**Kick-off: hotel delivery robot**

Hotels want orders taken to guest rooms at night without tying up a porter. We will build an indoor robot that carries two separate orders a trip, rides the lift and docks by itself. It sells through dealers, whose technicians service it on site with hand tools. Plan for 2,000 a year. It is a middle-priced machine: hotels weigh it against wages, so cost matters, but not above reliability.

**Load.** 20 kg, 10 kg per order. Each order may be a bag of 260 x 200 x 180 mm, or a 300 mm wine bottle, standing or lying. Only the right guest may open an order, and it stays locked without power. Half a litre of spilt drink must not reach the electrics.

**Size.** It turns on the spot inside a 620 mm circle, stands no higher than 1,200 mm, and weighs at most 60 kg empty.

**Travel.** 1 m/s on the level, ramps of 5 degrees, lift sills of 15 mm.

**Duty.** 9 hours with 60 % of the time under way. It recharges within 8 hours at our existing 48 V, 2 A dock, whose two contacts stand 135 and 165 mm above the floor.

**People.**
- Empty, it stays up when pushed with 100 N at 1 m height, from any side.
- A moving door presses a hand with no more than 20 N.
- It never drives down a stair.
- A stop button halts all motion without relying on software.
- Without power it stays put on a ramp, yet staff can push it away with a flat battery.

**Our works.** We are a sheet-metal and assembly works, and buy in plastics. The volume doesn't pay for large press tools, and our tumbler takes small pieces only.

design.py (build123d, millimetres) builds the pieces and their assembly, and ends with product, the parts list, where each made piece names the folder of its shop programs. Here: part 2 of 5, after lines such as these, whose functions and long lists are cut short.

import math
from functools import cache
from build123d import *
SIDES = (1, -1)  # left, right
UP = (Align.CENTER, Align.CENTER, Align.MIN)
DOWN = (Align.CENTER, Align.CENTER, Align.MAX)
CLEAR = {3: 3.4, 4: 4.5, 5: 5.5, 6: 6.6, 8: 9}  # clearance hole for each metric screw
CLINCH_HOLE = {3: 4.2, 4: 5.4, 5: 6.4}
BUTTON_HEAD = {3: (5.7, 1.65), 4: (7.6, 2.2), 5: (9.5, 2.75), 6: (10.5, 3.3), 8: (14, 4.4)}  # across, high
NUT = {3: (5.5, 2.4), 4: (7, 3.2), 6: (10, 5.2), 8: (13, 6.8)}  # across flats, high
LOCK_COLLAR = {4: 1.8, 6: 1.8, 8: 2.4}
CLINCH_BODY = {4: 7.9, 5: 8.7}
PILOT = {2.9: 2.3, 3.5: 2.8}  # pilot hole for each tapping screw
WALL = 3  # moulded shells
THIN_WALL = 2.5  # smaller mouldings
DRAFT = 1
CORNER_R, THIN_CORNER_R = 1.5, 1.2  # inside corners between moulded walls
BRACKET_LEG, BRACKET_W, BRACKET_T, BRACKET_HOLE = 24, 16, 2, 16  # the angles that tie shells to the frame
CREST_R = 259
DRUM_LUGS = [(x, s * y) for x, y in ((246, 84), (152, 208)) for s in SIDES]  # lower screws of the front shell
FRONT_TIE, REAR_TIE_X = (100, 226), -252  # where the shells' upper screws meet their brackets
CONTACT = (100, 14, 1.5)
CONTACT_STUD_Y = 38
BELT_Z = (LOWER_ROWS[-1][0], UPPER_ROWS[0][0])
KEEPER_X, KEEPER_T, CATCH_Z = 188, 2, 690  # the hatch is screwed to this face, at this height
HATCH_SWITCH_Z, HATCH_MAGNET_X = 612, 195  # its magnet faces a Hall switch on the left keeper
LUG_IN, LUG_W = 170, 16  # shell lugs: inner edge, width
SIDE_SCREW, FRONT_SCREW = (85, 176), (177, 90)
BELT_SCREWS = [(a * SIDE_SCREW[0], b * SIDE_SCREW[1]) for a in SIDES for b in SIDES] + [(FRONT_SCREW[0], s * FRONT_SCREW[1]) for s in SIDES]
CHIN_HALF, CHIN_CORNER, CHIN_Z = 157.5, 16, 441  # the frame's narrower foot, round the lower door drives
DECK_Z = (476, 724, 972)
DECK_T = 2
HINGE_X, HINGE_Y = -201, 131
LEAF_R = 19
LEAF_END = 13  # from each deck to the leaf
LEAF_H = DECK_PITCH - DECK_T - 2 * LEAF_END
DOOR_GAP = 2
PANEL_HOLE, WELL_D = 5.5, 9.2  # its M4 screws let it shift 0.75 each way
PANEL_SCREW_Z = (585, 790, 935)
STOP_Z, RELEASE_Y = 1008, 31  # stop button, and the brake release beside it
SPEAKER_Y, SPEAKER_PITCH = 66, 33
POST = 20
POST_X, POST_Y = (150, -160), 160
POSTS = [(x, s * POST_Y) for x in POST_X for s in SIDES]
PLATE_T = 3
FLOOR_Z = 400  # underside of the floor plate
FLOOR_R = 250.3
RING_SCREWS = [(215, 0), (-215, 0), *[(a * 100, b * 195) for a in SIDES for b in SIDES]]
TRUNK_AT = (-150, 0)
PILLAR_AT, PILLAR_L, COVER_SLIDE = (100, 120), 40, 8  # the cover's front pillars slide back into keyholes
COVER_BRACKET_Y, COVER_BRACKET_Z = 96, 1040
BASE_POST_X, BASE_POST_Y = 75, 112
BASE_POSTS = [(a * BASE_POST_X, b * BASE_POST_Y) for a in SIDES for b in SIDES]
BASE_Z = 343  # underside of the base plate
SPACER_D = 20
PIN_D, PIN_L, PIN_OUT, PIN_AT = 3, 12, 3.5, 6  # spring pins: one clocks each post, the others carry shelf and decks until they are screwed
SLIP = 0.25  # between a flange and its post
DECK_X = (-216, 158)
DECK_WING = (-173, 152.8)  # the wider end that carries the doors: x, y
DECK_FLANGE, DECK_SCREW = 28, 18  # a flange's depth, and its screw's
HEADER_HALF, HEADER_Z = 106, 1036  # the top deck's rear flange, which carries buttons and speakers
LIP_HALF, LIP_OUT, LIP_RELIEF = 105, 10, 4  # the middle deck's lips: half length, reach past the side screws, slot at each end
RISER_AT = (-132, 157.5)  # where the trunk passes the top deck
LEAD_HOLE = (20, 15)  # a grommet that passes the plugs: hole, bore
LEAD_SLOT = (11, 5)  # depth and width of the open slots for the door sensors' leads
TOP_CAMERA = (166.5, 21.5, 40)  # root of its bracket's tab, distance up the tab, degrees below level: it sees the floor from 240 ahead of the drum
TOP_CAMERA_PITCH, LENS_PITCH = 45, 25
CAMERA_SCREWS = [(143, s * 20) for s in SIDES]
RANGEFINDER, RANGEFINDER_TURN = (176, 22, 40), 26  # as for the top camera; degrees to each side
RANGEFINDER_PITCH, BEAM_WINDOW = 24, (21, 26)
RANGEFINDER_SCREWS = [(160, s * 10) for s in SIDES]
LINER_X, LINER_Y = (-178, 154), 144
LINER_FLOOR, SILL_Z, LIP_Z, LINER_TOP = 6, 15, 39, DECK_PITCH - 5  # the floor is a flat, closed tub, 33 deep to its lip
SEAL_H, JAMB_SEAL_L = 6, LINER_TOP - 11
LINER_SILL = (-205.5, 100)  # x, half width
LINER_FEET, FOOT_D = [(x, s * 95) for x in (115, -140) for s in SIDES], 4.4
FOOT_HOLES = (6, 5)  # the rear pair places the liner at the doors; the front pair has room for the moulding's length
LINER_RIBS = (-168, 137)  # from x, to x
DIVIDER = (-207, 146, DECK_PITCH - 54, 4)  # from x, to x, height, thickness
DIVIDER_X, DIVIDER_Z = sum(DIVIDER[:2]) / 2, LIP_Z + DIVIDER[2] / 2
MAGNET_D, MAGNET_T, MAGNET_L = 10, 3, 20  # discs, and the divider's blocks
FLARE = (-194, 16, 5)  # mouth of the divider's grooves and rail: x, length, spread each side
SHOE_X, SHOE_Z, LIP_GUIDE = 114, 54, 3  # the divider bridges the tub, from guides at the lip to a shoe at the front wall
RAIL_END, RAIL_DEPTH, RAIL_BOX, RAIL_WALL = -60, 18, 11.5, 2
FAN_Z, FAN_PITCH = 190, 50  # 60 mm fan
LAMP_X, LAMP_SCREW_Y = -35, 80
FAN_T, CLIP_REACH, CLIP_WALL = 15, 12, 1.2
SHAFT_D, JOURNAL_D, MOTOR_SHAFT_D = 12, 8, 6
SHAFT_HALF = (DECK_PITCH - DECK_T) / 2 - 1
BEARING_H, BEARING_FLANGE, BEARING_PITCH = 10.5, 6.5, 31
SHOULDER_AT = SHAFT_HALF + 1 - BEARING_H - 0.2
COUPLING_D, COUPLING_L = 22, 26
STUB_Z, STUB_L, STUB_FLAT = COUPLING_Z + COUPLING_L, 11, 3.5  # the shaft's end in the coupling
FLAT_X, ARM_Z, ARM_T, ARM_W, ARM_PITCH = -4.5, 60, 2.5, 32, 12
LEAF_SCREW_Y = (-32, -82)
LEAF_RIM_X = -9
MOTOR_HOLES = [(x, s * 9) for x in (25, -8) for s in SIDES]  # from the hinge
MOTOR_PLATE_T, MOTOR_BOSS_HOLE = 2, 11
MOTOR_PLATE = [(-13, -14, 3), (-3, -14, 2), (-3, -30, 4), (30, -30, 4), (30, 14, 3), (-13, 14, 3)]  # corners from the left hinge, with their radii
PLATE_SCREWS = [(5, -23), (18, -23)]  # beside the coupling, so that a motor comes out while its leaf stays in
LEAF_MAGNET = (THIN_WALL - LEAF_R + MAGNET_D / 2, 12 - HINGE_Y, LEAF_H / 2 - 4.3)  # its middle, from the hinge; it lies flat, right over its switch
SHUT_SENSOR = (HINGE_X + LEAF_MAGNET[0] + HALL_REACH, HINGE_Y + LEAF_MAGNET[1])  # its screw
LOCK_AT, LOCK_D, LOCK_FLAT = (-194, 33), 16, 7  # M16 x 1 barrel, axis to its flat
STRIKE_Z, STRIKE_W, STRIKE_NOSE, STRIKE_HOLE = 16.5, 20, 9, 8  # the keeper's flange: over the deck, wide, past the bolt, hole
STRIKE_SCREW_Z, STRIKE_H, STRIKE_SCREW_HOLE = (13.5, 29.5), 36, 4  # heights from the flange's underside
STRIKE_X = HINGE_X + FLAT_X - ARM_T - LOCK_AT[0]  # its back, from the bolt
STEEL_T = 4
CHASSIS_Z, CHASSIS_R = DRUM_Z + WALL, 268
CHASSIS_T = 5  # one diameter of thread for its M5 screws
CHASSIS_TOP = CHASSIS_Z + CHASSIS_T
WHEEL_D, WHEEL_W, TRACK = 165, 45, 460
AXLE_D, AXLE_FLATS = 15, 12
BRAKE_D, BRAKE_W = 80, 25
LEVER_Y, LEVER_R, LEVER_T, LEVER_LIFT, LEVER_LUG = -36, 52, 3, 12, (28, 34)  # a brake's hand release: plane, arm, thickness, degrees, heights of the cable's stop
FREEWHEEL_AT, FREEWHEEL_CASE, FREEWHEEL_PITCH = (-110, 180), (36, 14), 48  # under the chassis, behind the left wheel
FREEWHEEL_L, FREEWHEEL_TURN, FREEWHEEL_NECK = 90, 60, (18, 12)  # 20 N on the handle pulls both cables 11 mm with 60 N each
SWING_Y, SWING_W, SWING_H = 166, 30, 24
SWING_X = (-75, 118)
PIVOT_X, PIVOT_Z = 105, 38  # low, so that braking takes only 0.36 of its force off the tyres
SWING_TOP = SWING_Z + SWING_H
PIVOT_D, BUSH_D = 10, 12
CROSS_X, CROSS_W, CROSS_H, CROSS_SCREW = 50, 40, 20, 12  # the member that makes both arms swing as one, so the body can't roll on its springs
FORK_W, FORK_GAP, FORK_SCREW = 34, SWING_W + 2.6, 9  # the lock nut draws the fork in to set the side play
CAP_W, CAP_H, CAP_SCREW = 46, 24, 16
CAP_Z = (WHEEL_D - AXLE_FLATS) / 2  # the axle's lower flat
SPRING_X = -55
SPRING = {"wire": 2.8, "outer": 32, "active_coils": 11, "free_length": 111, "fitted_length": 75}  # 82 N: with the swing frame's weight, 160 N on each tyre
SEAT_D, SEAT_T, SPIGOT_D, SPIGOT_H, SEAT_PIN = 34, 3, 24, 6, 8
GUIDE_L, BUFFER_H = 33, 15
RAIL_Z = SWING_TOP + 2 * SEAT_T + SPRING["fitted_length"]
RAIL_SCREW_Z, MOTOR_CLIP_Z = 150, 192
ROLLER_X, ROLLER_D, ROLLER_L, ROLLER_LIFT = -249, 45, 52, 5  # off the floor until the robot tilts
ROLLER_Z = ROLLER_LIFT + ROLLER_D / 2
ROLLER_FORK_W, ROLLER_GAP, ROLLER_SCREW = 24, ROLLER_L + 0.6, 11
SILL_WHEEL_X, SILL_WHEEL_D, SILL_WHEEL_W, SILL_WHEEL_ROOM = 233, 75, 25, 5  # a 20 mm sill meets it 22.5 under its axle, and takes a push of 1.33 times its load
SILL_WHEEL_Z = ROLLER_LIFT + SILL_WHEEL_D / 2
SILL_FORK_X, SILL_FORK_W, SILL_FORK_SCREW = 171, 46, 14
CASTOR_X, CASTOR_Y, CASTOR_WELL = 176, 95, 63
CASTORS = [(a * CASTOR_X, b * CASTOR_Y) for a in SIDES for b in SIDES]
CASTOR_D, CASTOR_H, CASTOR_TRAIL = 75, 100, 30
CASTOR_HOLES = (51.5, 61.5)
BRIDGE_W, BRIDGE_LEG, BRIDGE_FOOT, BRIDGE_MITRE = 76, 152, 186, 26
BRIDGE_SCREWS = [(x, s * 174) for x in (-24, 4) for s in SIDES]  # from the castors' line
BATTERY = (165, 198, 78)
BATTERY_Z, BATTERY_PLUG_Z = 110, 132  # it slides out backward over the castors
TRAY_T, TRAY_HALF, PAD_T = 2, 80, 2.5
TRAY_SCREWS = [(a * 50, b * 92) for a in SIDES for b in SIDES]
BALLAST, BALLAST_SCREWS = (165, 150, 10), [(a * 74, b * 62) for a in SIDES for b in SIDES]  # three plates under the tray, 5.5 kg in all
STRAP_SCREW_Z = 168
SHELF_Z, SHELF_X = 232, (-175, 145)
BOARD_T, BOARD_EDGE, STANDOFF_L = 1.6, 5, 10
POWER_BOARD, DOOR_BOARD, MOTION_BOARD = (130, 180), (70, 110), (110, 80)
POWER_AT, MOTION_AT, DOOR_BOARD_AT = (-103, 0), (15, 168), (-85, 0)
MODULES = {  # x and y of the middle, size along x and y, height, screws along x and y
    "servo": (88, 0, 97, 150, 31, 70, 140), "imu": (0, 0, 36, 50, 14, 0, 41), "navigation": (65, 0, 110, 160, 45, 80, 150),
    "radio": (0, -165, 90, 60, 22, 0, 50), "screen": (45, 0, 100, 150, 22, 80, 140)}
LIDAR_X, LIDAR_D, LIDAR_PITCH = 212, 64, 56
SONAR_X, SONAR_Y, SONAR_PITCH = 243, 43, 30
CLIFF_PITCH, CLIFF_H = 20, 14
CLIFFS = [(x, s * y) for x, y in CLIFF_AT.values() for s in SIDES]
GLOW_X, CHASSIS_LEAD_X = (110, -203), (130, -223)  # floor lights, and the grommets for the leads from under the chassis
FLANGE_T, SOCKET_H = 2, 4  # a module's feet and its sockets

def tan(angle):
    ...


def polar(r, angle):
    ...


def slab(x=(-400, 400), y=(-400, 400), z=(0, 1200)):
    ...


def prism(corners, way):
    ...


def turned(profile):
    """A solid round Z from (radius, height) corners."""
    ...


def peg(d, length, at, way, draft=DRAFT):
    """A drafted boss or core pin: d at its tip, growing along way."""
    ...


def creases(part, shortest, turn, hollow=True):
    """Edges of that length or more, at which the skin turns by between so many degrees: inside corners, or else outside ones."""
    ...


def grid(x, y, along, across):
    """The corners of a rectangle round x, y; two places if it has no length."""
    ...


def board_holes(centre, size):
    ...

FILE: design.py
def module_holes(name):
    x, y, *_, along, across = MODULES[name]
    return grid(x, y, along, across)


def both_sides(places):
    return [(x, s * y) for s in SIDES for x, y in places]


def post_pins(posts):
    return [(x + PIN_AT, y + PIN_AT) for x, y in posts]


def ledge_z(top):
    """The pins under the flanges of a shelf or deck."""
    return top - DECK_FLANGE - PIN_D / 2


def holes(*patterns):
    """A sketch of round holes from (diameter, places) pairs."""
    with BuildSketch() as sketch:
        for d, places in patterns:
            with Locations(*places):
                Circle(d / 2)
    return sketch.sketch


def bent(plane, line, thickness):
    """The section of a bent strip round its middle line; the inside radius is one thickness."""
    points = [Vector(p) for p in line]
    ways = [(b - a).normalized() for a, b in zip(points, points[1:])]
    normals = [Vector(-w.Y, w.X) for w in ways]
    mitres = [normals[0], *[(a + b) / (1 + a.dot(b)) for a, b in zip(normals, normals[1:])], normals[-1]]
    left, right = ([p + m * (s * thickness / 2) for p, m in zip(points, mitres)] for s in SIDES)
    with BuildSketch(plane) as strip:
        Polygon(*right, *reversed(left), align=None)
        for k, (a, b) in enumerate(zip(ways, ways[1:]), 1):
            inner, outer = (left[k], right[k]) if a.cross(b).Z > 0 else (right[k], left[k])
            for corner, radius in ((inner, thickness), (outer, 2 * thickness)):
                fillet(strip.vertices().sort_by_distance(corner)[0], radius)
    return strip.sketch


# ---------------------------------------------------------------- Chassis and suspension


def fork_screws():
    return both_sides(grid(PIVOT_X, SWING_Y, 2 * FORK_SCREW, 0)) + grid(SILL_FORK_X, 0, 2 * SILL_FORK_SCREW, 0) + grid(ROLLER_X, 0, 0, 2 * ROLLER_SCREW)


def sonar_screws():
    return both_sides(grid(SONAR_X, SONAR_Y, SONAR_PITCH, 0))


def cliff_screws():
    return [place for cliff in CLIFFS for place in grid(*cliff, 0, CLIFF_PITCH)]


def bridge_screws():
    return [(a * (CASTOR_X + x), y) for a in SIDES for x, y in BRIDGE_SCREWS]


def drum_screws():
    return [(a * x, y) for a in SIDES for x, y in DRUM_LUGS]


def freewheel_screws():
    return grid(*FREEWHEEL_AT, 0, FREEWHEEL_PITCH)


def chassis_threads():
    """The tapped holes of each size."""
    return {5: bridge_screws() + fork_screws() + TRAY_SCREWS + BALLAST_SCREWS, 4: drum_screws() + freewheel_screws(), 3: sonar_screws() + cliff_screws()}


def make_chassis():
    with BuildPart() as plate:
        with BuildSketch(Plane.XY.offset(CHASSIS_Z)):
            Circle(CHASSIS_R)
            with Locations(*CASTORS):
                Circle(CASTOR_WELL, mode=Mode.SUBTRACT)
            for s in SIDES:  # bays for the wheel, for brake, axle and spring, and for the motor's lead
                for (start, end), inner in (((-92, 92), (TRACK - WHEEL_W) / 2 - 4), ((SWING_X[0] - 7, LEVER_R + 10), SWING_Y - 21), ((-30, 30), SWING_Y - 48)):
                    with Locations(((start + end) / 2, s * (inner + 80))):
                        RectangleRounded(end - start, 160, 8, mode=Mode.SUBTRACT)
            with Locations((CROSS_X, 0)):  # for the droop screw
                SlotOverall(23, PIVOT_D + 1, mode=Mode.SUBTRACT)
            with Locations((SILL_WHEEL_X - SILL_WHEEL_D / 2, 0)):
                RectangleRounded(2 * SILL_WHEEL_D, SILL_WHEEL_W + 2 * SILL_WHEEL_ROOM, 8, align=(Align.MIN, Align.CENTER), mode=Mode.SUBTRACT)
            lead_holes = [FREEWHEEL_AT, *[(x, 0) for x in CHASSIS_LEAD_X]]
            add(holes((CLEAR[6], BASE_POSTS), (PIN_D + 0.2, post_pins(BASE_POSTS)), (7, CLIFFS), (LEAD_HOLE[0], lead_holes), *chassis_threads().items()), mode=Mode.SUBTRACT)
        extrude(amount=CHASSIS_T)
    return plate.part


def make_castor_bridge():
    foot, top, half = CHASSIS_TOP + STEEL_T / 2, CASTOR_H + STEEL_T / 2, BRIDGE_W / 2
    line = [(-BRIDGE_FOOT, foot), (-BRIDGE_LEG, foot), (-BRIDGE_LEG, top), (BRIDGE_LEG, top), (BRIDGE_LEG, foot), (BRIDGE_FOOT, foot)]
    with BuildPart() as bridge:
        extrude(bent(Plane.YZ, line, STEEL_T), half, both=True)
        with BuildSketch():
            for s in SIDES:  # the feet follow the chassis' rim
                Polygon(*[(half, s * (BRIDGE_FOOT - BRIDGE_MITRE)), (half, s * BRIDGE_FOOT), (half - BRIDGE_MITRE, s * BRIDGE_FOOT)][::s], align=None)
            add(holes((CLEAR[5], BRIDGE_SCREWS), (CLEAR[8], both_sides(grid(0, CASTOR_Y, *CASTOR_HOLES)))))
        extrude(amount=CASTOR_H + STEEL_T, mode=Mode.SUBTRACT)
    return bridge.part


def fork(width, gap, rise, screws, reach=0):
    """It hangs upside down under the chassis, and its eyes, which may reach ahead of its base, take a shoulder screw."""
    y, base = (gap + STEEL_T) / 2, STEEL_T / 2
    nose = max(reach + 12, width / 2)
    with BuildPart() as bracket:
        extrude(bent(Plane.YZ.offset(-width / 2), [(-y, rise + 12), (-y, base), (y, base), (y, rise + 12)], STEEL_T), width / 2 + nose, dir=(1, 0, 0))
        if reach:
            add(slab(x=(width / 2, nose), z=(0, 2 * STEEL_T + 1)), mode=Mode.SUBTRACT)
            fillet(bracket.edges().filter_by(Axis.Y).group_by(Axis.X)[-1].group_by(Axis.Z)[0], 10)
        fillet(bracket.edges().filter_by(Axis.Y).group_by(Axis.Z)[-1], 10)
        with Locations(Plane.XZ * Location((reach, rise))):
            Hole(PIVOT_D / 2)
        extrude(holes((CLEAR[5], screws)), STEEL_T, mode=Mode.SUBTRACT)
    return bracket.part


def make_pivot_fork():
    return fork(FORK_W, FORK_GAP, CHASSIS_Z - PIVOT_Z, grid(0, 0, 2 * FORK_SCREW, 0))


def make_roller_fork():
    return fork(ROLLER_FORK_W, ROLLER_GAP, CHASSIS_Z - ROLLER_Z, grid(0, 0, 0, 2 * ROLLER_SCREW))


def make_sill_fork():
    return fork(SILL_FORK_W, FORK_GAP, CHASSIS_Z - SILL_WHEEL_Z, grid(0, 0, 2 * SILL_FORK_SCREW, 0), SILL_WHEEL_X - SILL_FORK_X)


def make_roller():
    """It stops a backward tilt; sills are taken forward."""
    with BuildPart() as roller:
        Cylinder(ROLLER_D / 2, ROLLER_L - 0.4)
        chamfer(roller.edges().filter_by(GeomType.CIRCLE), 1)
        Hole(PIVOT_D / 2 + 0.1)
    return roller.part


def make_swing_arm():
    """Its origin lies on the underside, below the axle."""
    with BuildPart() as arm:
        with BuildSketch(Plane.YZ.offset(SWING_X[0])):
            RectangleRounded(SWING_W, SWING_H, 1, align=(Align.CENTER, Align.MIN))
        extrude(amount=SWING_X[1] - SWING_X[0])
        with Locations(*[Plane((PIVOT_X, s * SWING_W / 2, SWING_H / 2), z_dir=(0, s, 0)) for s in SIDES]):
            CounterSinkHole(BUSH_D / 2, BUSH_D / 2 + 0.5, SWING_W / 2, 90)
        with GridLocations(2 * CAP_SCREW, 0, 2, 1):
            Hole(CLEAR[6] / 2)
        with Locations(*[Plane.XZ * Location((CROSS_X + s * CROSS_SCREW, SWING_H / 2)) for s in SIDES]):
            Hole(CLEAR[6] / 2)
        with Locations((SPRING_X, 0, SWING_H)):
            Hole(SEAT_PIN / 2, 8)
    return arm.part


def make_cross_member():
    """Tapped at both ends for the arms, and in the middle for the droop screw."""
    half = SWING_Y - SWING_W / 2
    with BuildPart() as bar:
        with BuildSketch(Plane.XZ):
            RectangleRounded(CROSS_W, CROSS_H, 1)
        extrude(amount=half, both=True)
        with Locations(*[Plane((a * CROSS_SCREW, s * half, 0), z_dir=(0, s, 0)) for a in SIDES for s in SIDES]):
            Hole(3, 18)
            Hole(2.5, 22)
        Hole(4)
    return bar.part


def make_axle_block():
    """It carries the hub motor's lower flat, and is tapped through for the screws of arm and cap."""
    with BuildPart() as block:
        with BuildSketch():
            RectangleRounded(CAP_W + 4, SWING_W, 1)
            add(holes((6, grid(0, 0, 2 * CAP_SCREW, 0))), mode=Mode.SUBTRACT)
        extrude(amount=CAP_Z - SWING_TOP)
    return block.part


def cap_section():
    half, slot, floor = CAP_W / 2, AXLE_D / 2 + 0.2, -AXLE_FLATS
    return [(-half, -0.5 - CAP_H), (half, -0.5 - CAP_H), (half, -0.5), (slot, -0.5), (slot, floor), (-slot, floor), (-slot, -0.5), (-half, -0.5)]


def make_axle_cap():
    """Its screws squeeze the hub motor's flats against the block."""
    with BuildPart() as cap:
        with BuildSketch(Plane.XZ) as profile:
            Polygon(*cap_section(), align=None)
            fillet(profile.vertices(), 0.6)
        extrude(amount=SWING_W / 2, both=True)
        with GridLocations(2 * CAP_SCREW, 0, 2, 1):
            Hole(CLEAR[6] / 2)
    return cap.part


def make_spring():
    with BuildPart() as spring:
        Cylinder(SPRING["outer"] / 2, SPRING["fitted_length"], align=UP)
        Hole(SPRING["outer"] / 2 - SPRING["wire"])
    return spring.part


def make_spring_seat():
    with BuildPart() as seat:
        Cylinder(SEAT_D / 2, SEAT_T, align=UP)
        Cylinder(SPIGOT_D / 2, SEAT_T + SPIGOT_H, align=UP)
        Cylinder(SEAT_PIN / 2 - 0.05, SPIGOT_H, align=DOWN)
        ends = seat.edges().filter_by(GeomType.CIRCLE).group_by(Axis.Z)
        chamfer(ends[0] + ends[-1], 1)
    return seat.part


def make_spring_guide():
    """Tapped at both ends: for the rail's screw and for the buffer's stud."""
    with BuildPart() as guide:
        Cylinder(SEAT_D / 2, SEAT_T, align=UP)
        Cylinder(SPIGOT_D / 2 - 1, GUIDE_L, align=UP)
        chamfer(guide.edges().group_by(Axis.Z)[-1], 1)
        Hole(3)
    return guide.part


def make_spring_rail():
    """One piece for both sides, so it has a guide hole at each end."""
    y, z = BASE_POST_Y + POST / 2 + STEEL_T / 2, RAIL_Z + STEEL_T / 2
    with BuildPart() as rail:
        extrude(bent(Plane.YZ, [(y, RAIL_SCREW_Z + 20), (y, z), (SWING_Y + 13, z)], STEEL_T), BASE_POST_X + 13, both=True)
        corners = rail.edges().filter_by(Axis.Y).group_by(Axis.Z)[-1] + rail.edges().filter_by(Axis.Z).group_by(Axis.Y)[-1]
        fillet(corners, 5)
        with Locations(*[Plane.XZ * Location((s * BASE_POST_X, RAIL_SCREW_Z)) for s in SIDES]):
            Hole(CLEAR[5] / 2)
        with Locations(*[(s * SPRING_X, SWING_Y, RAIL_Z) for s in SIDES]):
            Hole(CLEAR[6] / 2)
    return rail.part


def make_ballast_plate():
    """Its slot leaves room for the droop screw and its ring."""
    with BuildPart() as plate:
        with BuildSketch():
            RectangleRounded(*BALLAST[:2], 5)
            with Locations((CROSS_X, 0)):
                SlotOverall(50, 32, mode=Mode.SUBTRACT)
            add(holes((CLEAR[5], BALLAST_SCREWS)), mode=Mode.SUBTRACT)
        extrude(amount=BALLAST[2])
    return plate.part


def make_battery_tray():
    y, edge, foot, top = TRAY_HALF - TRAY_T / 2, TRAY_HALF + 20, CHASSIS_TOP + TRAY_T / 2, BATTERY_Z - TRAY_T / 2
    with BuildPart() as tray:
        extrude(bent(Plane.YZ, [(-edge, foot), (-y, foot), (-y, top), (y, top), (y, foot), (edge, foot)], TRAY_T), TRAY_HALF, both=True)
        extrude(holes((CLEAR[5], TRAY_SCREWS)), CHASSIS_TOP + TRAY_T, mode=Mode.SUBTRACT)
    return tray.part


def make_battery_strap():
    """An angle across two posts: its pad presses on the pack's end, and its flange lies over the pack."""
    x, top = BASE_POST_X + POST / 2 + TRAY_T / 2, BATTERY_Z + BATTERY[2] + 0.5 + TRAY_T / 2
    with BuildPart() as strap:
        extrude(bent(Plane.XZ, [(x, STRAP_SCREW_Z - 16), (x, top), (x - 22, top)], TRAY_T), BATTERY[1] / 2 - 4, both=True)
        with BuildSketch(Plane.YZ.offset(x)):
            with Locations((0, STRAP_SCREW_Z)):
                RectangleRounded(2 * BASE_POST_Y + POST - 2, 24, 4)
            add(holes((CLEAR[5], grid(0, STRAP_SCREW_Z, 2 * BASE_POST_Y, 0))), mode=Mode.SUBTRACT)
        extrude(amount=TRAY_T / 2, both=True)
    return strap.part


def make_angle_bracket():
    """The origin lies on its outer corner; each hole takes an M4 screw or its clinch nut."""
    middle = BRACKET_T / 2
    with BuildPart() as bracket:
        extrude(bent(Plane.XZ, [(BRACKET_LEG, -middle), (middle, -middle), (middle, -BRACKET_LEG)], BRACKET_T), BRACKET_W / 2, both=True)
        fillet(bracket.edges().filter_by(Axis.X).group_by(Axis.Z)[0] + bracket.edges().filter_by(Axis.Z).group_by(Axis.X)[-1], 3)
        with Locations(Plane((BRACKET_HOLE, 0, 0)), Plane((0, 0, -BRACKET_HOLE), z_dir=(-1, 0, 0))):
            Hole(CLINCH_HOLE[4] / 2, BRACKET_T)
    return bracket.part


def post(low, high, across):
    """A square bar, tapped M6 at both ends and pinned at its foot, with an M5 clearance hole and a pin hole along Y for each deck."""
    with BuildPart() as bar:
        with BuildSketch(Plane.XY.offset(low)):
            RectangleRounded(POST, POST, 1.5)
        extrude(amount=high - low)
        with Locations(Plane((0, 0, low), z_dir=(0, 0, -1)), Plane((0, 0, high))):
            Hole(3, 18)
            Hole(2.5, 22)
        with Locations(*[Plane.XZ * Location((0, z - DECK_SCREW)) for z in across]):
            Hole(CLEAR[5] / 2)
        with Locations(*[Plane.XZ * Location((0, ledge_z(z))) for z in across]):
            Hole(PIN_D / 2)
        with Locations(Plane((PIN_AT, PIN_AT, low), z_dir=(0, 0, -1))):
            Hole(PIN_D / 2, PIN_L - 2)
    return bar.part


def make_base_post():
    with BuildPart() as bar:
        add(post(CHASSIS_TOP, BASE_Z, [SHELF_Z]))
        with Locations(Plane.XZ * Location((0, MOTOR_CLIP_Z))):
            Hole(2)
        with Locations(Plane.XZ * Location((0, RAIL_SCREW_Z)), Plane.YZ * Location((0, STRAP_SCREW_Z))):
            Hole(2.5)
    return bar.part


def make_frame_post():
    with BuildPart() as bar:
        add(post(FLOOR_Z + PLATE_T, DECK_Z[2] - DECK_T, DECK_Z[:2]))
        with Locations(*[Plane.YZ * Location((0, z)) for z in PANEL_SCREW_Z]):
            Hole(2)
    return bar.part


def make_shelf():
    y, z = BASE_POST_Y - POST / 2 - SLIP - DECK_T / 2, SHELF_Z - DECK_T / 2
    with BuildPart() as shelf:
        extrude(bent(Plane.YZ.offset(SHELF_X[0]), [(-y, SHELF_Z - DECK_FLANGE), (-y, z), (y, z), (y, SHELF_Z - DECK_FLANGE)], DECK_T), SHELF_X[1] - SHELF_X[0], dir=(1, 0, 0))
        with Locations(*[Plane.XZ * Location((s * BASE_POST_X, SHELF_Z - DECK_SCREW)) for s in SIDES]):
            Hole(CLINCH_HOLE[5] / 2)
        extrude(holes((CLINCH_HOLE[4], module_holes("servo") + module_holes("imu")), (CLINCH_HOLE[3], board_holes(POWER_AT, POWER_BOARD) + [POWER_AT])), SHELF_Z, mode=Mode.SUBTRACT)
    return shelf.part


def tie_screws():
    """Through the base plate into the drum's brackets."""
    return [*both_sides([(FRONT_TIE[0] - BRACKET_HOLE, FRONT_TIE[1])]), (REAR_TIE_X + BRACKET_HOLE, 0)]


def make_base_plate():
    """The floor of the lidar slot."""
    with BuildPart() as plate:
        with BuildSketch(Plane.XY.offset(BASE_Z)):
            Circle(CREST_R - 2)
            add(holes((CLEAR[6], BASE_POSTS), (CLEAR[4], tie_screws()), (40, [TRUNK_AT]), (LIDAR_D + 2, [(LIDAR_X, 0)]), (CLEAR[3], grid(LIDAR_X, 0, LIDAR_PITCH, LIDAR_PITCH))), mode=Mode.SUBTRACT)
        extrude(amount=PLATE_T)
    return plate.part


def make_neck_spacer():
    with BuildPart() as spacer:
        Cylinder(SPACER_D / 2, FLOOR_Z - BASE_Z - PLATE_T, align=UP)
        chamfer(spacer.edges().filter_by(GeomType.CIRCLE), 0.5)
        Hole(4)
    return spacer.part


def make_charging_strip():
    with BuildPart() as strip:
        with BuildSketch():
            RectangleRounded(*CONTACT[:2], 3)
            add(holes((3, grid(0, 0, 2 * CONTACT_STUD_Y, 0))), mode=Mode.SUBTRACT)
        extrude(amount=CONTACT[2])
    return strip.part


# ---------------------------------------------------------------- Upper frame and cabins


def tab_plane(sight, z):
    """The face of a bracket's leaning tab that a sensor sits on; Z is the way it looks."""
    root, rise, tilt = sight
    up, look = polar(1, 90 - tilt), polar(1, -tilt)
    centre = Vector(root, z + DECK_T / 2) + up * rise + look * (DECK_T / 2)
    return Plane((centre.X, 0, centre.Y), (0, 1, 0), (look.X, 0, look.Y))


def camera_plane():
    return tab_plane(TOP_CAMERA, DECK_Z[2])


def rangefinder_plane():
    """Before it is turned to its side."""
    return tab_plane(RANGEFINDER, FLOOR_Z + PLATE_T)


def beam_windows(z):
    """Where the rangefinders look through a sheet at that height."""
    eye = rangefinder_plane().origin
    with BuildSketch(Plane.XY.offset(z)) as windows:
        with PolarLocations(eye.X + (eye.Z - z) / tan(RANGEFINDER[2]), 2, -RANGEFINDER_TURN, 2 * RANGEFINDER_TURN, endpoint=True):
            RectangleRounded(*BEAM_WINDOW, 4)
    return windows.sketch


def rangefinder_feet():
    return [tuple(Vector(screw).rotate(Axis.Z, s * RANGEFINDER_TURN))[:2] for s in SIDES for screw in RANGEFINDER_SCREWS]


def make_floor_plate():
    boards = board_holes(DOOR_BOARD_AT, DOOR_BOARD) + board_holes(MOTION_AT, MOTION_BOARD)
    with BuildPart() as plate:
        with BuildSketch(Plane.XY.offset(FLOOR_Z)):
            Circle(FLOOR_R)
            add(holes((CLEAR[6], BASE_POSTS + POSTS), (PIN_D + 0.2, post_pins(POSTS)), (40, [TRUNK_AT]), (CLEAR[4], RING_SCREWS), (CLINCH_HOLE[3], boards),
                      (CLINCH_HOLE[4], module_holes("navigation") + module_holes("radio") + rangefinder_feet())), mode=Mode.SUBTRACT)
        extrude(amount=PLATE_T)
        extrude(beam_windows(FLOOR_Z + PLATE_T / 2), PLATE_T / 2, both=True, mode=Mode.SUBTRACT)
    return plate.part


def by_hinges(places):
    return both_sides([(HINGE_X + x, HINGE_Y + y) for x, y in places])

def door_drive_holes():
    """The heads of the motors' screws stand in the deck, and place their plates."""
    return [(MOTOR_BOSS_HOLE, by_hinges([(0, 0)])), (BUTTON_HEAD[3][0] + 0.5, by_hinges(MOTOR_HOLES)), (CLEAR[4], by_hinges(PLATE_SCREWS)), (PILOT[2.9], both_sides([SHUT_SENSOR]))]


def lock_holes():
    """Each has a flat, which keeps the bolt's bevel toward the leaf."""
    with BuildSketch() as sketch:
        with Locations(*both_sides([LOCK_AT])):
            Circle(LOCK_D / 2 + 0.1)
        split(bisect_by=Plane.YZ.offset(LOCK_AT[0] + LOCK_FLAT + 0.1), keep=Keep.BOTTOM)
    return sketch.sketch


def lead_slots():
    depth, width = LEAD_SLOT
    return [slab((DECK_X[0], DECK_X[0] + depth), sorted((s * HEADER_HALF, s * (HEADER_HALF + width)))) for s in SIDES]


def lamp_holes():
    return (CLINCH_HOLE[4], both_sides([(LAMP_X, LAMP_SCREW_Y)]))


def flanged_deck(top, corner, patterns):
    """A deck with a wing for the doors, and side flanges that are screwed to the posts."""
    y, z, start = POST_Y - POST / 2 - SLIP - DECK_T / 2, top - DECK_T / 2, POST_X[1] - POST / 2
    with BuildPart() as deck:
        extrude(bent(Plane.YZ.offset(start), [(-y, top - DECK_FLANGE), (-y, z), (y, z), (y, top - DECK_FLANGE)], DECK_T), DECK_X[1] - start, dir=(1, 0, 0))
        with BuildSketch(Plane.XY.offset(top)) as wing:
            with Locations((DECK_X[0], 0)):
                Rectangle(DECK_WING[0] - DECK_X[0], 2 * DECK_WING[1], align=(Align.MIN, Align.CENTER))
            for end, radius in ((0, corner), (-1, 3)):
                fillet(wing.vertices().group_by(Axis.X)[end], radius)
            with Locations((start, 0)):
                Rectangle(20, 2 * (y - 2.5 * DECK_T))
        extrude(amount=-DECK_T)
        with Locations(*[Plane.XZ * Location((x, top - DECK_SCREW)) for x in POST_X]):
            Hole(CLINCH_HOLE[5] / 2)
        extrude(holes(*zip(FOOT_HOLES, (LINER_FEET[:2], LINER_FEET[2:])), *patterns), top, mode=Mode.SUBTRACT)
    return deck.part


def make_lower_deck():
    with BuildPart() as deck:
        add(flanged_deck(DECK_Z[0], CHIN_CORNER - WALL, door_drive_holes()))
        extrude(lock_holes(), DECK_Z[0], mode=Mode.SUBTRACT)
        add(lead_slots(), mode=Mode.SUBTRACT)
    return deck.part


def make_middle_deck():
    """Its three lips carry the shells."""
    top, lip, front_lip = DECK_Z[1] - DECK_T / 2, BELT_Z[0] - WALL - DECK_T / 2, BELT_Z[0] - KEEPER_T - DECK_T / 2
    y, x = POST_Y - POST / 2 - SLIP - DECK_T / 2, DECK_X[1] + 1.5 * DECK_T
    with BuildPart() as deck:
        add(flanged_deck(DECK_Z[1], 3, [(CLEAR[4], both_sides(grid(HINGE_X, HINGE_Y, 0, BEARING_PITCH))), lamp_holes()]))
        add(slab(x=(-LIP_HALF - LIP_RELIEF, LIP_HALF + LIP_RELIEF), z=(0, DECK_Z[1] - 3 * DECK_T)), mode=Mode.SUBTRACT)
        for s in SIDES:
            extrude(bent(Plane.YZ, [(s * y, top - 2 * DECK_T), (s * y, lip), (s * (SIDE_SCREW[1] + LIP_OUT), lip)], DECK_T), LIP_HALF, both=True)
        extrude(bent(Plane.XZ, [(x - 10, top), (x, top), (x, front_lip), (KEEPER_X - 2 * KEEPER_T - 0.3, front_lip)], DECK_T), LIP_HALF, both=True)
        extrude(holes((CLINCH_HOLE[4], BELT_SCREWS)), BELT_Z[0], mode=Mode.SUBTRACT)
    return deck.part


def make_hatch_keeper():
    """A steel angle under a front belt screw, with a clinch nut for the hatch and a seat for its switch."""
    x, z = KEEPER_X - KEEPER_T / 2, BELT_Z[0] - KEEPER_T / 2
    with BuildPart() as keeper:
        extrude(bent(Plane.XZ, [(LUG_IN - 1, z), (x, z), (x, HATCH_SWITCH_Z - 12)], KEEPER_T), LUG_W / 2, both=True)
        fillet(keeper.edges().filter_by(Axis.X).group_by(Axis.Z)[0] + keeper.edges().filter_by(Axis.Z).group_by(Axis.X)[0], 3)
        with Locations((FRONT_SCREW[0], 0, z)):
            Hole(CLEAR[4] / 2)
        with Locations(Plane.YZ.offset(x) * Location((0, CATCH_Z))):
            Hole(CLINCH_HOLE[4] / 2)
    return keeper.part


def leaning_bracket(sight, foot, screws, pitch):
    """A foot with two screws, and a tab that carries a sensor on two more."""
    (root, rise, tilt), z, (screw_x, screw_y) = sight, foot + DECK_T / 2, screws[0]
    tip = Vector(root, z) + polar(rise + 5, 90 - tilt)
    with BuildPart() as bracket:
        extrude(bent(Plane.XZ, [(screw_x - 8, z), (root, z), (tip.X, tip.Y)], DECK_T), screw_y + 10, both=True)
        with Locations(tab_plane(sight, foot)):
            with GridLocations(pitch, 0, 2, 1):
                Hole(CLEAR[3] / 2, DECK_T)
        extrude(holes((CLEAR[4], screws)), z + DECK_T, mode=Mode.SUBTRACT)
    return bracket.part


def make_camera_bracket():
    return leaning_bracket(TOP_CAMERA, DECK_Z[2], CAMERA_SCREWS, TOP_CAMERA_PITCH)


def make_rangefinder_bracket():
    return leaning_bracket(RANGEFINDER, FLOOR_Z + PLATE_T, RANGEFINDER_SCREWS, RANGEFINDER_PITCH)


def speaker_screws():
    return [place for s in SIDES for place in grid(s * SPEAKER_Y, STOP_Z, SPEAKER_PITCH, SPEAKER_PITCH)]


def make_top_deck():
    top, z, edge, flange, header = DECK_Z[2], DECK_Z[2] - DECK_T / 2, POST_Y + POST / 2, 110, DECK_X[0] + DECK_T / 2
    with BuildPart() as deck:
        with BuildSketch(Plane.XY.offset(top)):
            with Locations((DECK_X[0], 0)):
                RectangleRounded(100, 2 * DECK_WING[1], 3, align=(Align.MIN, Align.CENTER))
                Rectangle(LEAD_SLOT[0], 2 * HEADER_HALF, align=(Align.MIN, Align.CENTER), mode=Mode.SUBTRACT)
            with Locations((sum(POST_X) / 2, 0)):
                RectangleRounded(POST_X[0] - POST_X[1] + POST + 2, 2 * edge, 4)
            with Locations((0, edge), (0, -edge)):  # reliefs
                RectangleRounded(2 * flange + 6, 28, 1, mode=Mode.SUBTRACT)
            for x, y in both_sides([PILLAR_AT]):  # keyholes
                with Locations((x + COVER_SLIDE / 2, y)):
                    SlotCenterToCenter(COVER_SLIDE + 1, 5.5, mode=Mode.SUBTRACT)
                with Locations((x + COVER_SLIDE, y)):
                    Circle(5, mode=Mode.SUBTRACT)
        extrude(amount=-DECK_T)
        add(lead_slots(), mode=Mode.SUBTRACT)
        for s in SIDES:
            extrude(bent(Plane.YZ, [(s * 150, z), (s * 161, z), (s * 161, z - 14)], DECK_T), flange, both=True)
        extrude(bent(Plane.XZ, [(header + 20, z), (header, z), (header, HEADER_Z)], DECK_T), HEADER_HALF, both=True)
        with BuildSketch(Plane.YZ.offset(DECK_X[0])):  # 22 mm and 16 mm panel buttons, speakers, cover screws
            add(holes((22.3, [(0, STOP_Z)]), (16.2, [(RELEASE_Y, STOP_Z)]), (34, grid(0, STOP_Z, 2 * SPEAKER_Y, 0)), (CLEAR[3], speaker_screws()),
                      (PANEL_HOLE, grid(0, COVER_BRACKET_Z - BRACKET_HOLE, 2 * COVER_BRACKET_Y, 0))))
        extrude(amount=DECK_T, mode=Mode.SUBTRACT)
        extrude(holes((CLEAR[6], POSTS), (LEAD_HOLE[0], both_sides([RISER_AT])), (CLINCH_HOLE[3], board_holes(DOOR_BOARD_AT, DOOR_BOARD)), (CLINCH_HOLE[4], module_holes("screen") + CAMERA_SCREWS),
                      *door_drive_holes(), lamp_holes()), top, mode=Mode.SUBTRACT)
        extrude(lock_holes(), top, mode=Mode.SUBTRACT)
    return deck.part


def liner_body(inset=0):
    """The cabin's drafted form, run on past its open back; z = 0 is the deck."""
    low = LINER_FLOOR - WALL + inset
    with BuildPart() as body:
        with BuildSketch(Plane.XY.offset(LINER_TOP)):
            with Locations((LINER_X[1] - inset, 0)):
                RectangleRounded(450, 2 * (LINER_Y - inset), 22 - inset, align=(Align.MAX, Align.CENTER))
        extrude(amount=low - LINER_TOP, taper=DRAFT)
        fillet(body.edges().group_by(Axis.Z)[0], 8 - inset)
    return body.part


def front_wall(z):
    """The outside of the liner's front wall, at that height."""
    return Plane((LINER_X[1] - (LINER_TOP - z) * tan(DRAFT), 0, z), (0, 1, 0), (1, 0, -tan(DRAFT)))


def fan_openings():
    """The vent and the fan's screw holes, drawn just inside the front wall."""
    with BuildSketch(Plane.YZ.offset(LINER_X[1] - 8)) as openings:
        with Locations((0, FAN_Z)):
            with GridLocations(0, 7, 1, 6):
                SlotOverall(38, 4)
        add(holes((CLEAR[4], grid(0, FAN_Z, FAN_PITCH, FAN_PITCH))))
    return openings.sketch


def lamp_notch():
    """For the lamp's lead, in the liner's rim."""
    return prism([(LAMP_X + x, LINER_Y - 6, LINER_TOP + z) for x, z in [(-3, -7), (3, -7), (3.5, 1), (-3.5, 1)]], (0, 8, 0))


def flared(end, halves, heights, over=0, start=FLARE[0]):
    """The plan of the divider's groove or rail, between two heights."""
    _, length, spread = FLARE
    side = lambda half: [(start - over, half + spread * (1 + over / length)), (start + length, half), (end + over, half)]
    return Solid.make_loft([Wire.make_polygon([(x, s * y, z) for s in SIDES for x, y in side(half)[::s]]) for half, z in zip(halves, heights)], ruled=True)


def make_liner():
    """A tub with no hole in its floor; its pegs stand in the deck, and the deck above presses it down through its seal."""
    floor, (sill_x, sill_y), groove = LINER_FLOOR - WALL, LINER_SILL, DIVIDER[3] / 2 + 0.3
    lip, wall, seal = LINER_X[0] + (LINER_TOP - SILL_Z) * tan(DRAFT) + WALL, front_wall(SILL_Z).origin.X - 2, SILL_Z - SEAL_H
    with BuildPart() as liner:
        add(liner_body())
        add(liner_body(WALL) - prism([(x, -400, z) for x, z in [(-400, 0), (lip + 0.4, 0), (lip, SILL_Z), (-400, SILL_Z)]], (0, 800, 0)), mode=Mode.SUBTRACT)
        split(bisect_by=Plane((LINER_X[0], 0, LINER_TOP), z_dir=(1, 0, tan(DRAFT))))
        with BuildSketch(Plane.XZ):  # sill, with the face that carries the seal
            Polygon((sill_x, SILL_Z - 1), (sill_x + 0.1, seal), (sill_x + 2.4, seal), (sill_x + 2.6, SILL_Z - WALL), (lip - 1, SILL_Z - WALL), (lip - 1, SILL_Z), (sill_x + 2, SILL_Z), align=None)
        extrude(amount=sill_y, both=True)
        extrude(holes((STRIKE_HOLE, both_sides([LOCK_AT]))), SILL_Z, mode=Mode.SUBTRACT)
        add(lamp_notch(), mode=Mode.SUBTRACT)
        with BuildSketch(Plane.XZ):  # the tub's lip
            Polygon((lip - 2.5, SILL_Z - 1), (lip - 1, SILL_Z - 1), (lip, SILL_Z), (lip - 0.5, LIP_Z), (lip - 2, LIP_Z), align=None)
        extrude(amount=LINER_Y - 5.5, both=True)
        for start, end, foot, top in ((FLARE[0], lip - 1, SILL_Z, LIP_Z + LIP_GUIDE), (SHOE_X, wall, LINER_FLOOR, SHOE_Z)):  # the divider stands on their ledges
            guide = flared(end, (groove + 2.5, groove + 1.7), (foot, top), 0, start)
            add(guide - flared(end, (1.1, 1.5), (foot, LIP_Z), 1, start) - flared(end, (groove, groove + 0.2), (LIP_Z, top), 1, start))
        with BuildSketch(Plane.YZ.offset(LINER_RIBS[0])):  # ribs under the floor
            for y in (-110, -55, 0, 55, 110):
                Polygon((y - 0.8, 0), (y + 0.8, 0), (y + 0.9, floor + 1), (y - 0.9, floor + 1), align=None)
        extrude(amount=LINER_RIBS[1] - LINER_RIBS[0])
        add([peg(FOOT_D, floor + DECK_T + 1, (x, y, -DECK_T), (0, 0, 1)) for x, y in LINER_FEET])
        extrude(fan_openings(), 8, mode=Mode.SUBTRACT)
    return liner.part


def make_divider():
    """It goes in any way round: each end has a finger slot, and a notch for a magnet that faces the switch on the front wall."""
    start, end, height, thickness = DIVIDER
    with BuildPart() as divider:
        with BuildSketch():
            with Locations((DIVIDER_X, height / 2)):
                RectangleRounded(end - start, height, 8)
                with GridLocations(end - start - 56, 0, 2, 1):
                    SlotOverall(70, 22, 90, mode=Mode.SUBTRACT)
                with GridLocations(end - start, 0, 2, 1):
                    Rectangle(2 * MAGNET_T, MAGNET_L + 0.2, mode=Mode.SUBTRACT)
        extrude(amount=thickness)
    return divider.part


def make_divider_rail():
    """Its flange is taped to the ceiling at z = 0."""
    half, lean = DIVIDER[3] / 2 + 0.5, RAIL_DEPTH * tan(DRAFT)
    with BuildPart() as rail:
        add(flared(RAIL_END, (half + RAIL_WALL + 0.3, half + RAIL_WALL), (0, -RAIL_DEPTH)))
        add(slab((FLARE[0], RAIL_END), (-14, 14), (-RAIL_WALL, 0)))
        add([flared(RAIL_END, (half + 0.2, half), (0, RAIL_WALL - RAIL_BOX), 1), flared(RAIL_END, (half, half + 0.2), (-RAIL_BOX, -RAIL_DEPTH), 1)], mode=Mode.SUBTRACT)
        fillet(creases(rail.part, 1, (80, 100)), RAIL_WALL / 2)
        with BuildSketch(Plane.XZ):  # draft on its ends
            Polygon((FLARE[0], 0), (FLARE[0] + lean, -RAIL_DEPTH), (RAIL_END - lean, -RAIL_DEPTH), (RAIL_END, 0), align=None)
        extrude(amount=20, both=True, mode=Mode.INTERSECT)
    return rail.part


# ---------------------------------------------------------------- Doors; each is built round its hinge, at half height


def leaf_body(inset, back):
    """The leaf's outer form up to x = back; its hinge edge is concentric with the shaft."""
    free, half, r = DOOR_GAP / 2 - HINGE_Y + inset, LEAF_H / 2 - inset, LEAF_R - inset
    with BuildPart() as body:
        with BuildSketch():
            Circle(r)
            Polygon((-r, 0), (-r, free + 0.4), (0, free), (0, 0), align=None)
        extrude(amount=half + 1, both=True)
        split(bisect_by=Plane.YZ.offset(back), keep=Keep.BOTTOM)
        for s in SIDES:
            split(bisect_by=Plane((LEAF_RIM_X, 0, s * half), z_dir=(tan(DRAFT), 0, -s)))
    return body.part


def make_door_leaf():
    seat, inner = FLAT_X - ARM_T, THIN_WALL - LEAF_R
    with BuildPart() as leaf:
        add(leaf_body(0, -2))
        add(leaf_body(THIN_WALL, 0), mode=Mode.SUBTRACT)
        fillet(creases(leaf.part, 1, (80, 100)), THIN_CORNER_R)
        add(slab((LEAF_RIM_X, 5), (-HINGE_Y, 11), (-LEAF_H, LEAF_H)), mode=Mode.SUBTRACT)
        Cylinder(COUPLING_D / 2 + 1, LEAF_H + 2, mode=Mode.SUBTRACT)
        for grow, taper, mode in ((3.4, DRAFT, Mode.ADD), (0.1, -0.5, Mode.SUBTRACT)):  # each end has a magnet's pocket and a keeper's bosses, since one leaf serves both sides
            with BuildSketch(Plane.YZ.offset(inner)):
                with Locations(*both_sides([LEAF_MAGNET[1:]])):
                    Rectangle(MAGNET_D + grow, MAGNET_T + grow)
            extrude(amount=LEAF_RIM_X - inner, taper=taper, mode=mode)
        with BuildSketch(Plane.XZ.offset(8)):  # stiffening ribs
            for z in (-25, 25):
                Polygon((inner - 1, z - 0.75), (LEAF_RIM_X - 1, z - 0.6), (LEAF_RIM_X - 1, z + 0.6), (inner - 1, z + 0.75), align=None)
        extrude(amount=HINGE_Y - 10.5)
        for y, z in both_sides([(y, ARM_Z) for y in LEAF_SCREW_Y] + [(LOCK_AT[1] - HINGE_Y, LEAF_H / 2 + LEAF_END - STRIKE_Z - z) for z in STRIKE_SCREW_Z]):
            add(peg(6.6, seat - inner + 1, (seat, y, z), (-1, 0, 0)))
            add(peg(PILOT[3.5] - 0.1, seat - inner + 0.5, (inner - 0.5, y, z), (1, 0, 0), 0.5), mode=Mode.SUBTRACT)
    return leaf.part


def arm_outline():
    """Corners with their radii; x runs from the shaft toward the leaf's free edge."""
    tip = 9 - LEAF_SCREW_Y[1]
    return [(-9, -ARM_W / 2, 3), (12, -ARM_W / 2, 10), (tip, -8, 4), (tip, 8, 4), (12, ARM_W / 2, 10), (-9, ARM_W / 2, 3)]


def arm_holes():
    return grid(0, 0, 0, ARM_PITCH) + [(-y, 0) for y in LEAF_SCREW_Y]


def make_door_arm():
    with BuildPart() as arm:
        with BuildSketch() as plan:
            Polygon(*[corner[:2] for corner in arm_outline()], align=None)
            for x, y, radius in arm_outline():
                fillet(plan.vertices().sort_by_distance((x, y, 0))[0], radius)
            add(holes((CLEAR[4], arm_holes())), mode=Mode.SUBTRACT)
        extrude(amount=ARM_T)
    return arm.part


def make_lock_keeper():
    """The origin lies on the bolt's axis, under the flange; it holds 350 N at the leaf's edge."""
    x, z = STRIKE_X + ARM_T / 2, ARM_T / 2
    with BuildPart() as keeper:
        extrude(bent(Plane.XZ, [(x, STRIKE_H), (x, z), (STRIKE_NOSE, z)], ARM_T), STRIKE_W / 2, both=True)
        fillet(keeper.edges().filter_by(Axis.X).group_by(Axis.Z)[-1] + keeper.edges().filter_by(Axis.Z).group_by(Axis.X)[-1], ARM_T)
        Hole(STRIKE_HOLE / 2)
        with Locations(*[Plane.YZ * Location((0, z)) for z in STRIKE_SCREW_Z]):
            Hole(STRIKE_SCREW_HOLE / 2)
    return keeper.part


def motor_plate_holes():
    return [(MOTOR_BOSS_HOLE, [(0, 0)]), (CLEAR[3], MOTOR_HOLES), (CLINCH_HOLE[4], PLATE_SCREWS)]


def make_motor_plate():
    """One piece for both sides: its nuts are pressed into one face or the other."""
    with BuildPart() as plate:
        with BuildSketch() as plan:
            Polygon(*[corner[:2] for corner in MOTOR_PLATE], align=None)
            for x, y, radius in MOTOR_PLATE:
                fillet(plan.vertices().sort_by_distance((x, y, 0))[0], radius)
            add(holes(*motor_plate_holes()), mode=Mode.SUBTRACT)
        extrude(amount=MOTOR_PLATE_T / 2, both=True)
    return plate.part


def make_door_shaft():
    with BuildPart() as shaft:
        with Locations((0, 0, STUB_Z)):
            Cylinder(SHAFT_D / 2, SHOULDER_AT - STUB_Z, align=UP)
        with Locations((0, 0, STUB_Z - STUB_L)):
            Cylinder(JOURNAL_D / 2 - 0.02, SHAFT_HALF - STUB_Z + STUB_L, align=UP)
        ends = shaft.edges().filter_by(GeomType.CIRCLE).group_by(Axis.Z)
        chamfer(ends[0] + ends[-1], 0.5)
        with Locations(*[(FLAT_X, 0, s * ARM_Z) for s in SIDES]):  # flats for the arms
            Box(4, SHAFT_D, ARM_W + 0.4, align=(Align.MAX, Align.CENTER, Align.CENTER), mode=Mode.SUBTRACT)
        with Locations((-STUB_FLAT, 0, STUB_Z - 1)):  # flat for the coupling's set screw
            Box(4, SHAFT_D, STUB_L, align=(Align.MAX, Align.CENTER, Align.MAX), mode=Mode.SUBTRACT)
        with Locations(*[Plane.YZ * Location((0, a * ARM_Z + b * ARM_PITCH / 2)) for a in SIDES for b in SIDES]):
            Hole(2)
    return shaft.part


# ---------------------------------------------------------------- Circuit boards


def bare_board(size):
    with BuildPart() as board:
        with BuildSketch():
            RectangleRounded(*size, 3)
            add(holes((3.2, board_holes((0, 0), size))), mode=Mode.SUBTRACT)
        extrude(amount=BOARD_T)
    return board.part


def make_power_board():
    """A fifth screw in its middle steadies it under its plugs."""
    with BuildPart() as board:
        add(bare_board(POWER_BOARD))
        Hole(1.6)
    return board.part


def make_door_board():
    return bare_board(DOOR_BOARD)


def make_motion_board():
    return bare_board(MOTION_BOARD)


# ---------------------------------------------------------------- Standard parts; threads are plain, at the major diameter


def hexagon(flats, z, height):
    return Solid.extrude(Face(Wire.make_polygon([polar(flats / math.sqrt(3), 60 * k) + Vector(0, 0, z) for k in range(6)])), Vector(0, 0, height))


def shank(d, length):
    return [(0, -length), (0.4 * d, -length), (d / 2, 0.1 * d - length), (d / 2, 0)]


@cache
def make_button_screw(d, length):
    across, high = BUTTON_HEAD[d]
    with BuildPart() as screw:
        add(turned([*shank(d, length), (across / 2, 0), (across / 2, 0.2 * high), (0.4 * across, 0.65 * high), (0.42 * d, high), (0, high)]))
        add(hexagon(0.63 * d, 0.35 * high, high), mode=Mode.SUBTRACT)
    return screw.part


@cache
def make_cap_screw(d, length):
    radius = 0.75 * d + 0.5
    with BuildPart() as screw:
        add(turned([*shank(d, length), (radius, 0), (radius, 0.9 * d), (radius - 0.1 * d, d), (0, d)]))
        add(hexagon(d - 1, 0.45 * d, d), mode=Mode.SUBTRACT)
    return screw.part


@cache
def make_tapping_screw(d, length):
    radius, high = 0.945 * d, 0.83 * d
    with BuildPart() as screw:
        add(turned([(0, -length), (0.1 * d, -length), (d / 2, 0.8 * d - length), (d / 2, 0), (radius, 0), (radius, 0.58 * high), (0.66 * radius, high), (0, high)]))
        with Locations((0, 0, high)):
            for angle in (0, 90):
                Box(d, 0.2 * d, high, rotation=(0, 0, angle), mode=Mode.SUBTRACT)
    return screw.part


def make_set_screw():
    with BuildPart() as screw:
        add(turned([*shank(4, 6), (0, 0)]))
        add(hexagon(2, -2, 3), mode=Mode.SUBTRACT)
    return screw.part


@cache
def make_shoulder_screw(length):
    r = PIVOT_D / 2
    with BuildPart() as screw:
        add(turned([(0, -13), (3.3, -13), (4, -12.3), (4, -2.8), (3.1, -2.8), (3.1, 0), (r - 0.3, 0), (r, 0.3), (r, length), (8, length), (8, length + 6.4), (7.4, length + 7), (0, length + 7)]))
        add(hexagon(5, length + 2.8, 5), mode=Mode.SUBTRACT)
    return screw.part


def make_keyhole_stud():
    with BuildPart() as stud:
        add(turned([*shank(4, 6), (2.5, 0), (2.5, 2.5), (4.5, 2.5), (4.5, 4.5), (4, 5), (0, 5)]))
        add(hexagon(2.5, 3, 3), mode=Mode.SUBTRACT)
    return stud.part


def make_spring_pin():
    r = PIN_D / 2
    with BuildPart() as pin:
        add(turned([(r - 0.6, 0), (r - 0.3, 0), (r, -0.6), (r, 0.6 - PIN_L), (r - 0.3, -PIN_L), (r - 0.6, -PIN_L)]))
        add(slab((-0.18, 0.18), (-PIN_D, 0), (-PIN_L, 0)), mode=Mode.SUBTRACT)
    return pin.part


@cache
def make_nut(d, lock=False):
    """A hexagon nut; a lock nut has a collar."""
    flats, high = NUT[d]
    with BuildPart() as nut:
        add(hexagon(flats, 0, high))
        if lock:
            Cylinder(0.46 * flats, high + LOCK_COLLAR[d], align=UP)
        Hole(d / 2)
    return nut.part


@cache
def make_ring(bore, outside, high):
    """A washer, a rubber ring or a clinch standoff."""
    with BuildPart() as ring:
        Cylinder(outside / 2, high, align=UP)
        Hole(bore / 2)
    return ring.part


@cache
def make_clinch_nut(d):
    with BuildPart() as nut:
        Cylinder(CLINCH_BODY[d] / 2, 2, align=UP)
        Cylinder(CLINCH_HOLE[d] / 2, 0.9, align=DOWN)
        Hole(d / 2)
    return nut.part


def make_insert():
    with BuildPart() as insert:
        Cylinder(2.5, 8, align=DOWN)
        Hole(2)
    return insert.part


def make_stud():
    return turned([(0, 0), (1.5, 0), (1.5, 9.6), (1.15, 10), (0, 10)])


def make_disc_magnet():
    return turned([(0, 0), (MAGNET_D / 2, 0), (MAGNET_D / 2, MAGNET_T), (0, MAGNET_T)])


@cache
def make_pillar(length):
    with BuildPart() as pillar:
        add(hexagon(7, 0, length))
        add(turned([*shank(4, 8), (0, 0)]))
        with Locations((0, 0, length)):
            Hole(2, 8)
    return pillar.part


def make_bush():
    r = BUSH_D / 2
    return turned([(PIVOT_D / 2 + 0.02, -9), (r - 0.4, -9), (r, -8.2), (r, 0), (9, 0), (9, 1), (PIVOT_D / 2 + 0.02, 1)])


def make_buffer_stud():
    return turned([(0, -1.5), (9, -1.5), (9, 0), (3, 0), (3, 17.4), (2.4, 18), (0, 18)])


def make_buffer():
    return turned([(0, -BUFFER_H), (7.6, -BUFFER_H), (8.5, 1 - BUFFER_H), (10, 0), (9, 0), (9, -1.5), (0, -1.5)])


@cache
def make_grommet(hole, bore, sheet):
    r, rim, lip = bore / 2, hole / 2 + min((hole - bore) / 5, 2.5), min(hole / 6, 2)
    return turned([(r, lip), (r, -sheet - lip), (rim, -sheet - lip), (rim, -sheet), (hole / 2, -sheet), (hole / 2, 0), (rim, 0), (rim, lip)])


@cache
def make_cable_clip(d):
    """The cable runs along Y; the screw stands at CLIP_REACH."""
    r = d / 2 + CLIP_WALL
    with BuildPart() as clip:
        with BuildSketch(Plane.XZ):
            with Locations((0, r)):
                Circle(r)
            Rectangle(CLIP_REACH + 5, 2.6, align=(Align.MIN, Align.MIN))
            with Locations((0, r)):
                Circle(d / 2, mode=Mode.SUBTRACT)
        extrude(amount=5, both=True)
        with Locations((CLIP_REACH, 0)):
            Hole(2.2)
    return clip.part


# ---------------------------------------------------------------- Bought running gear and drives


def make_castor_plate():
    with BuildPart() as plate:
        with BuildSketch():
            RectangleRounded(67, 77, 6)
            add(holes((8.2, grid(0, 0, *CASTOR_HOLES))), mode=Mode.SUBTRACT)
        extrude(amount=-2.5)
        add(turned([(0, -2.5), (18, -2.5), (23, -6.8), (5, -6.8), (5, -14.1), (7.4, -14.1), (4.8, -16.6), (0, -16.6)]))  # upper race and king pin
    return plate.part


def make_castor_fork():
    crown, axle = -11.5, CASTOR_D / 2 - CASTOR_H
    with BuildPart() as fork:
        with BuildSketch(Plane.XZ):
            Polygon((-25, crown), (-CASTOR_TRAIL - 10, axle + 3), (7 - CASTOR_TRAIL, axle - 7.6), (25, crown - 9), (25, crown), align=None)
            with Locations((-CASTOR_TRAIL, axle)):
                Circle(10.5)
        extrude(amount=18.5, both=True)
        add(slab(y=(-16, 16), z=(-CASTOR_H, crown - 2.5)), mode=Mode.SUBTRACT)
        add(turned([(0, crown), (25, crown), (23, -6.9), (0, -6.9)]))  # lower race
        Cylinder(5.05, 20, align=DOWN, mode=Mode.SUBTRACT)
        with Locations(Plane.XZ * Location((-CASTOR_TRAIL, axle))):
            Cylinder(4, 50)
            add([hexagon(13, 18.5, 5), hexagon(13, -23.5, 5)])
    return fork.part


def about_y(half_profile):
    """A wheel's body round Y, from half of its (radius, y) section."""
    corners = half_profile + [(r, -y) for r, y in reversed(half_profile)]
    return Solid.revolve(Face(Wire.make_polygon([(r, y, 0) for r, y in corners])), 360, Axis.Y)


def make_castor_wheel():
    with BuildPart() as wheel:
        add(about_y([(4.05, 15.8), (9, 15.8), (9, 5), (25, 5), (25, 12.5), (CASTOR_D / 2, 12.5)]))
        fillet(wheel.edges().filter_by(GeomType.CIRCLE).group_by(SortBy.RADIUS)[-1], 4)
    return wheel.part


def make_sill_wheel():
    """It lifts the nose onto a sill ahead of the castors, and stops a forward tilt."""
    hub, tread = FORK_GAP / 2 - 0.5, SILL_WHEEL_W / 2
    with BuildPart() as wheel:
        add(about_y([(PIVOT_D / 2 + 0.1, hub), (10, hub), (10, 5), (25, 5), (25, tread), (SILL_WHEEL_D / 2, tread)]))
        fillet(wheel.edges().filter_by(GeomType.CIRCLE).group_by(SortBy.RADIUS)[-1], 4)
    return wheel.part


def make_hub_stator():
    """Hollow shaft with two flats, spider and 27 teeth; +Y is outboard."""
    end, shoulder = SWING_Y - SWING_W / 2 - 2 - TRACK / 2, SWING_Y + SWING_W / 2 - TRACK / 2
    with BuildPart() as stator:
        add(about_y([(0, 3), (34, 3), (34, 11), (39, 11)]))
        with BuildSketch(Plane.XZ):
            with PolarLocations(46.2, 27):
                Rectangle(15, 5)
        extrude(amount=11, both=True)
        add(Solid.make_cylinder(AXLE_D / 2, WHEEL_W / 2 - 3 - end, Plane((0, end, 0), z_dir=(0, 1, 0))))
        add(Solid.make_cylinder(4, -end - 8, Plane((0, end + 2, 0), z_dir=(0, 1, 0))), mode=Mode.SUBTRACT)
        for s in SIDES:
            add(slab(y=(end, shoulder), z=sorted((s * AXLE_FLATS / 2, s * AXLE_D))), mode=Mode.SUBTRACT)
    return stator.part


def make_hub_brake():
    """Coil housing, sprung armature and end plate as one body round the disc, with the stop for its release cable"""
    end, r = -WHEEL_W / 2 - 0.5, BRAKE_D / 2
    section = [(AXLE_D / 2, end - BRAKE_W), (r, end - BRAKE_W), (r, end), (14, end), (14, end - 2.3), (r - 4, end - 2.3), (r - 4, end - 6.7), (AXLE_D / 2, end - 6.7)]
    with BuildPart() as brake:
        add(Solid.revolve(Face(Wire.make_polygon([(r, y, 0) for r, y in section])), 360, Axis.Y))
        add(slab((-LEVER_R - 5, 0), (LEVER_Y - 5, LEVER_Y + 5), LEVER_LUG))
        with Locations((0, LEVER_Y)):
            add(about_y([(r - 6.1, LEVER_T / 2 + 0.1), (r + 0.2, LEVER_T / 2 + 0.1)]), mode=Mode.SUBTRACT)
        with Locations((-LEVER_R, LEVER_Y)):
            Hole(2.6)
    return brake.part


def make_brake_lever():
    """The brake's ramp ring, which lifts the armature off the disc as its arm is pulled up."""
    with BuildPart() as lever:
        with BuildSketch(Plane.XZ.offset(-LEVER_Y)):
            Circle(BRAKE_D / 2 - 0.5)
            with Locations((-LEVER_R / 2, 0)):
                SlotCenterToCenter(LEVER_R, 8)
            Circle(BRAKE_D / 2 - 6, mode=Mode.SUBTRACT)
        extrude(amount=LEVER_T / 2, both=True)
    return lever.part


def make_freewheel_control():
    """It hangs under z = 0; both cables and its switch's lead leave by the neck."""
    (across, high), (neck, neck_high) = FREEWHEEL_CASE, FREEWHEEL_NECK
    with BuildPart() as case:
        with BuildSketch():
            SlotCenterToCenter(FREEWHEEL_PITCH, 12, 90)
            add(holes((CLEAR[4], grid(0, 0, 0, FREEWHEEL_PITCH))), mode=Mode.SUBTRACT)
        extrude(amount=-FLANGE_T)
        Cylinder(across / 2, high, align=DOWN)
        Cylinder(neck / 2, neck_high, align=UP)
        Cylinder(6.05, high, align=DOWN, mode=Mode.SUBTRACT)
    return case.part


def make_freewheel_handle():
    """It lies under the rim; swung out, it goes past centre and stays there."""
    under_case = -FREEWHEEL_CASE[1] - 0.2
    with BuildPart() as handle:
        with BuildSketch(Plane.XY.offset(under_case)):
            Circle(11)
            with Locations((-FREEWHEEL_L / 2, 0)):
                SlotOverall(FREEWHEEL_L, 12)
        extrude(amount=-8)
        Cylinder(6, -under_case, align=DOWN)
    return handle.part


def make_brake_disc():
    """The lined disc, on a sleeve of the rotor."""
    end, bore, r = -WHEEL_W / 2, AXLE_D / 2 + 0.3, BRAKE_D / 2 - 5
    section = [(bore, end), (12, end), (12, end - 3), (r, end - 3), (r, end - 7), (bore, end - 7)]
    return Solid.revolve(Face(Wire.make_polygon([(r, y, 0) for r, y in section])), 360, Axis.Y)
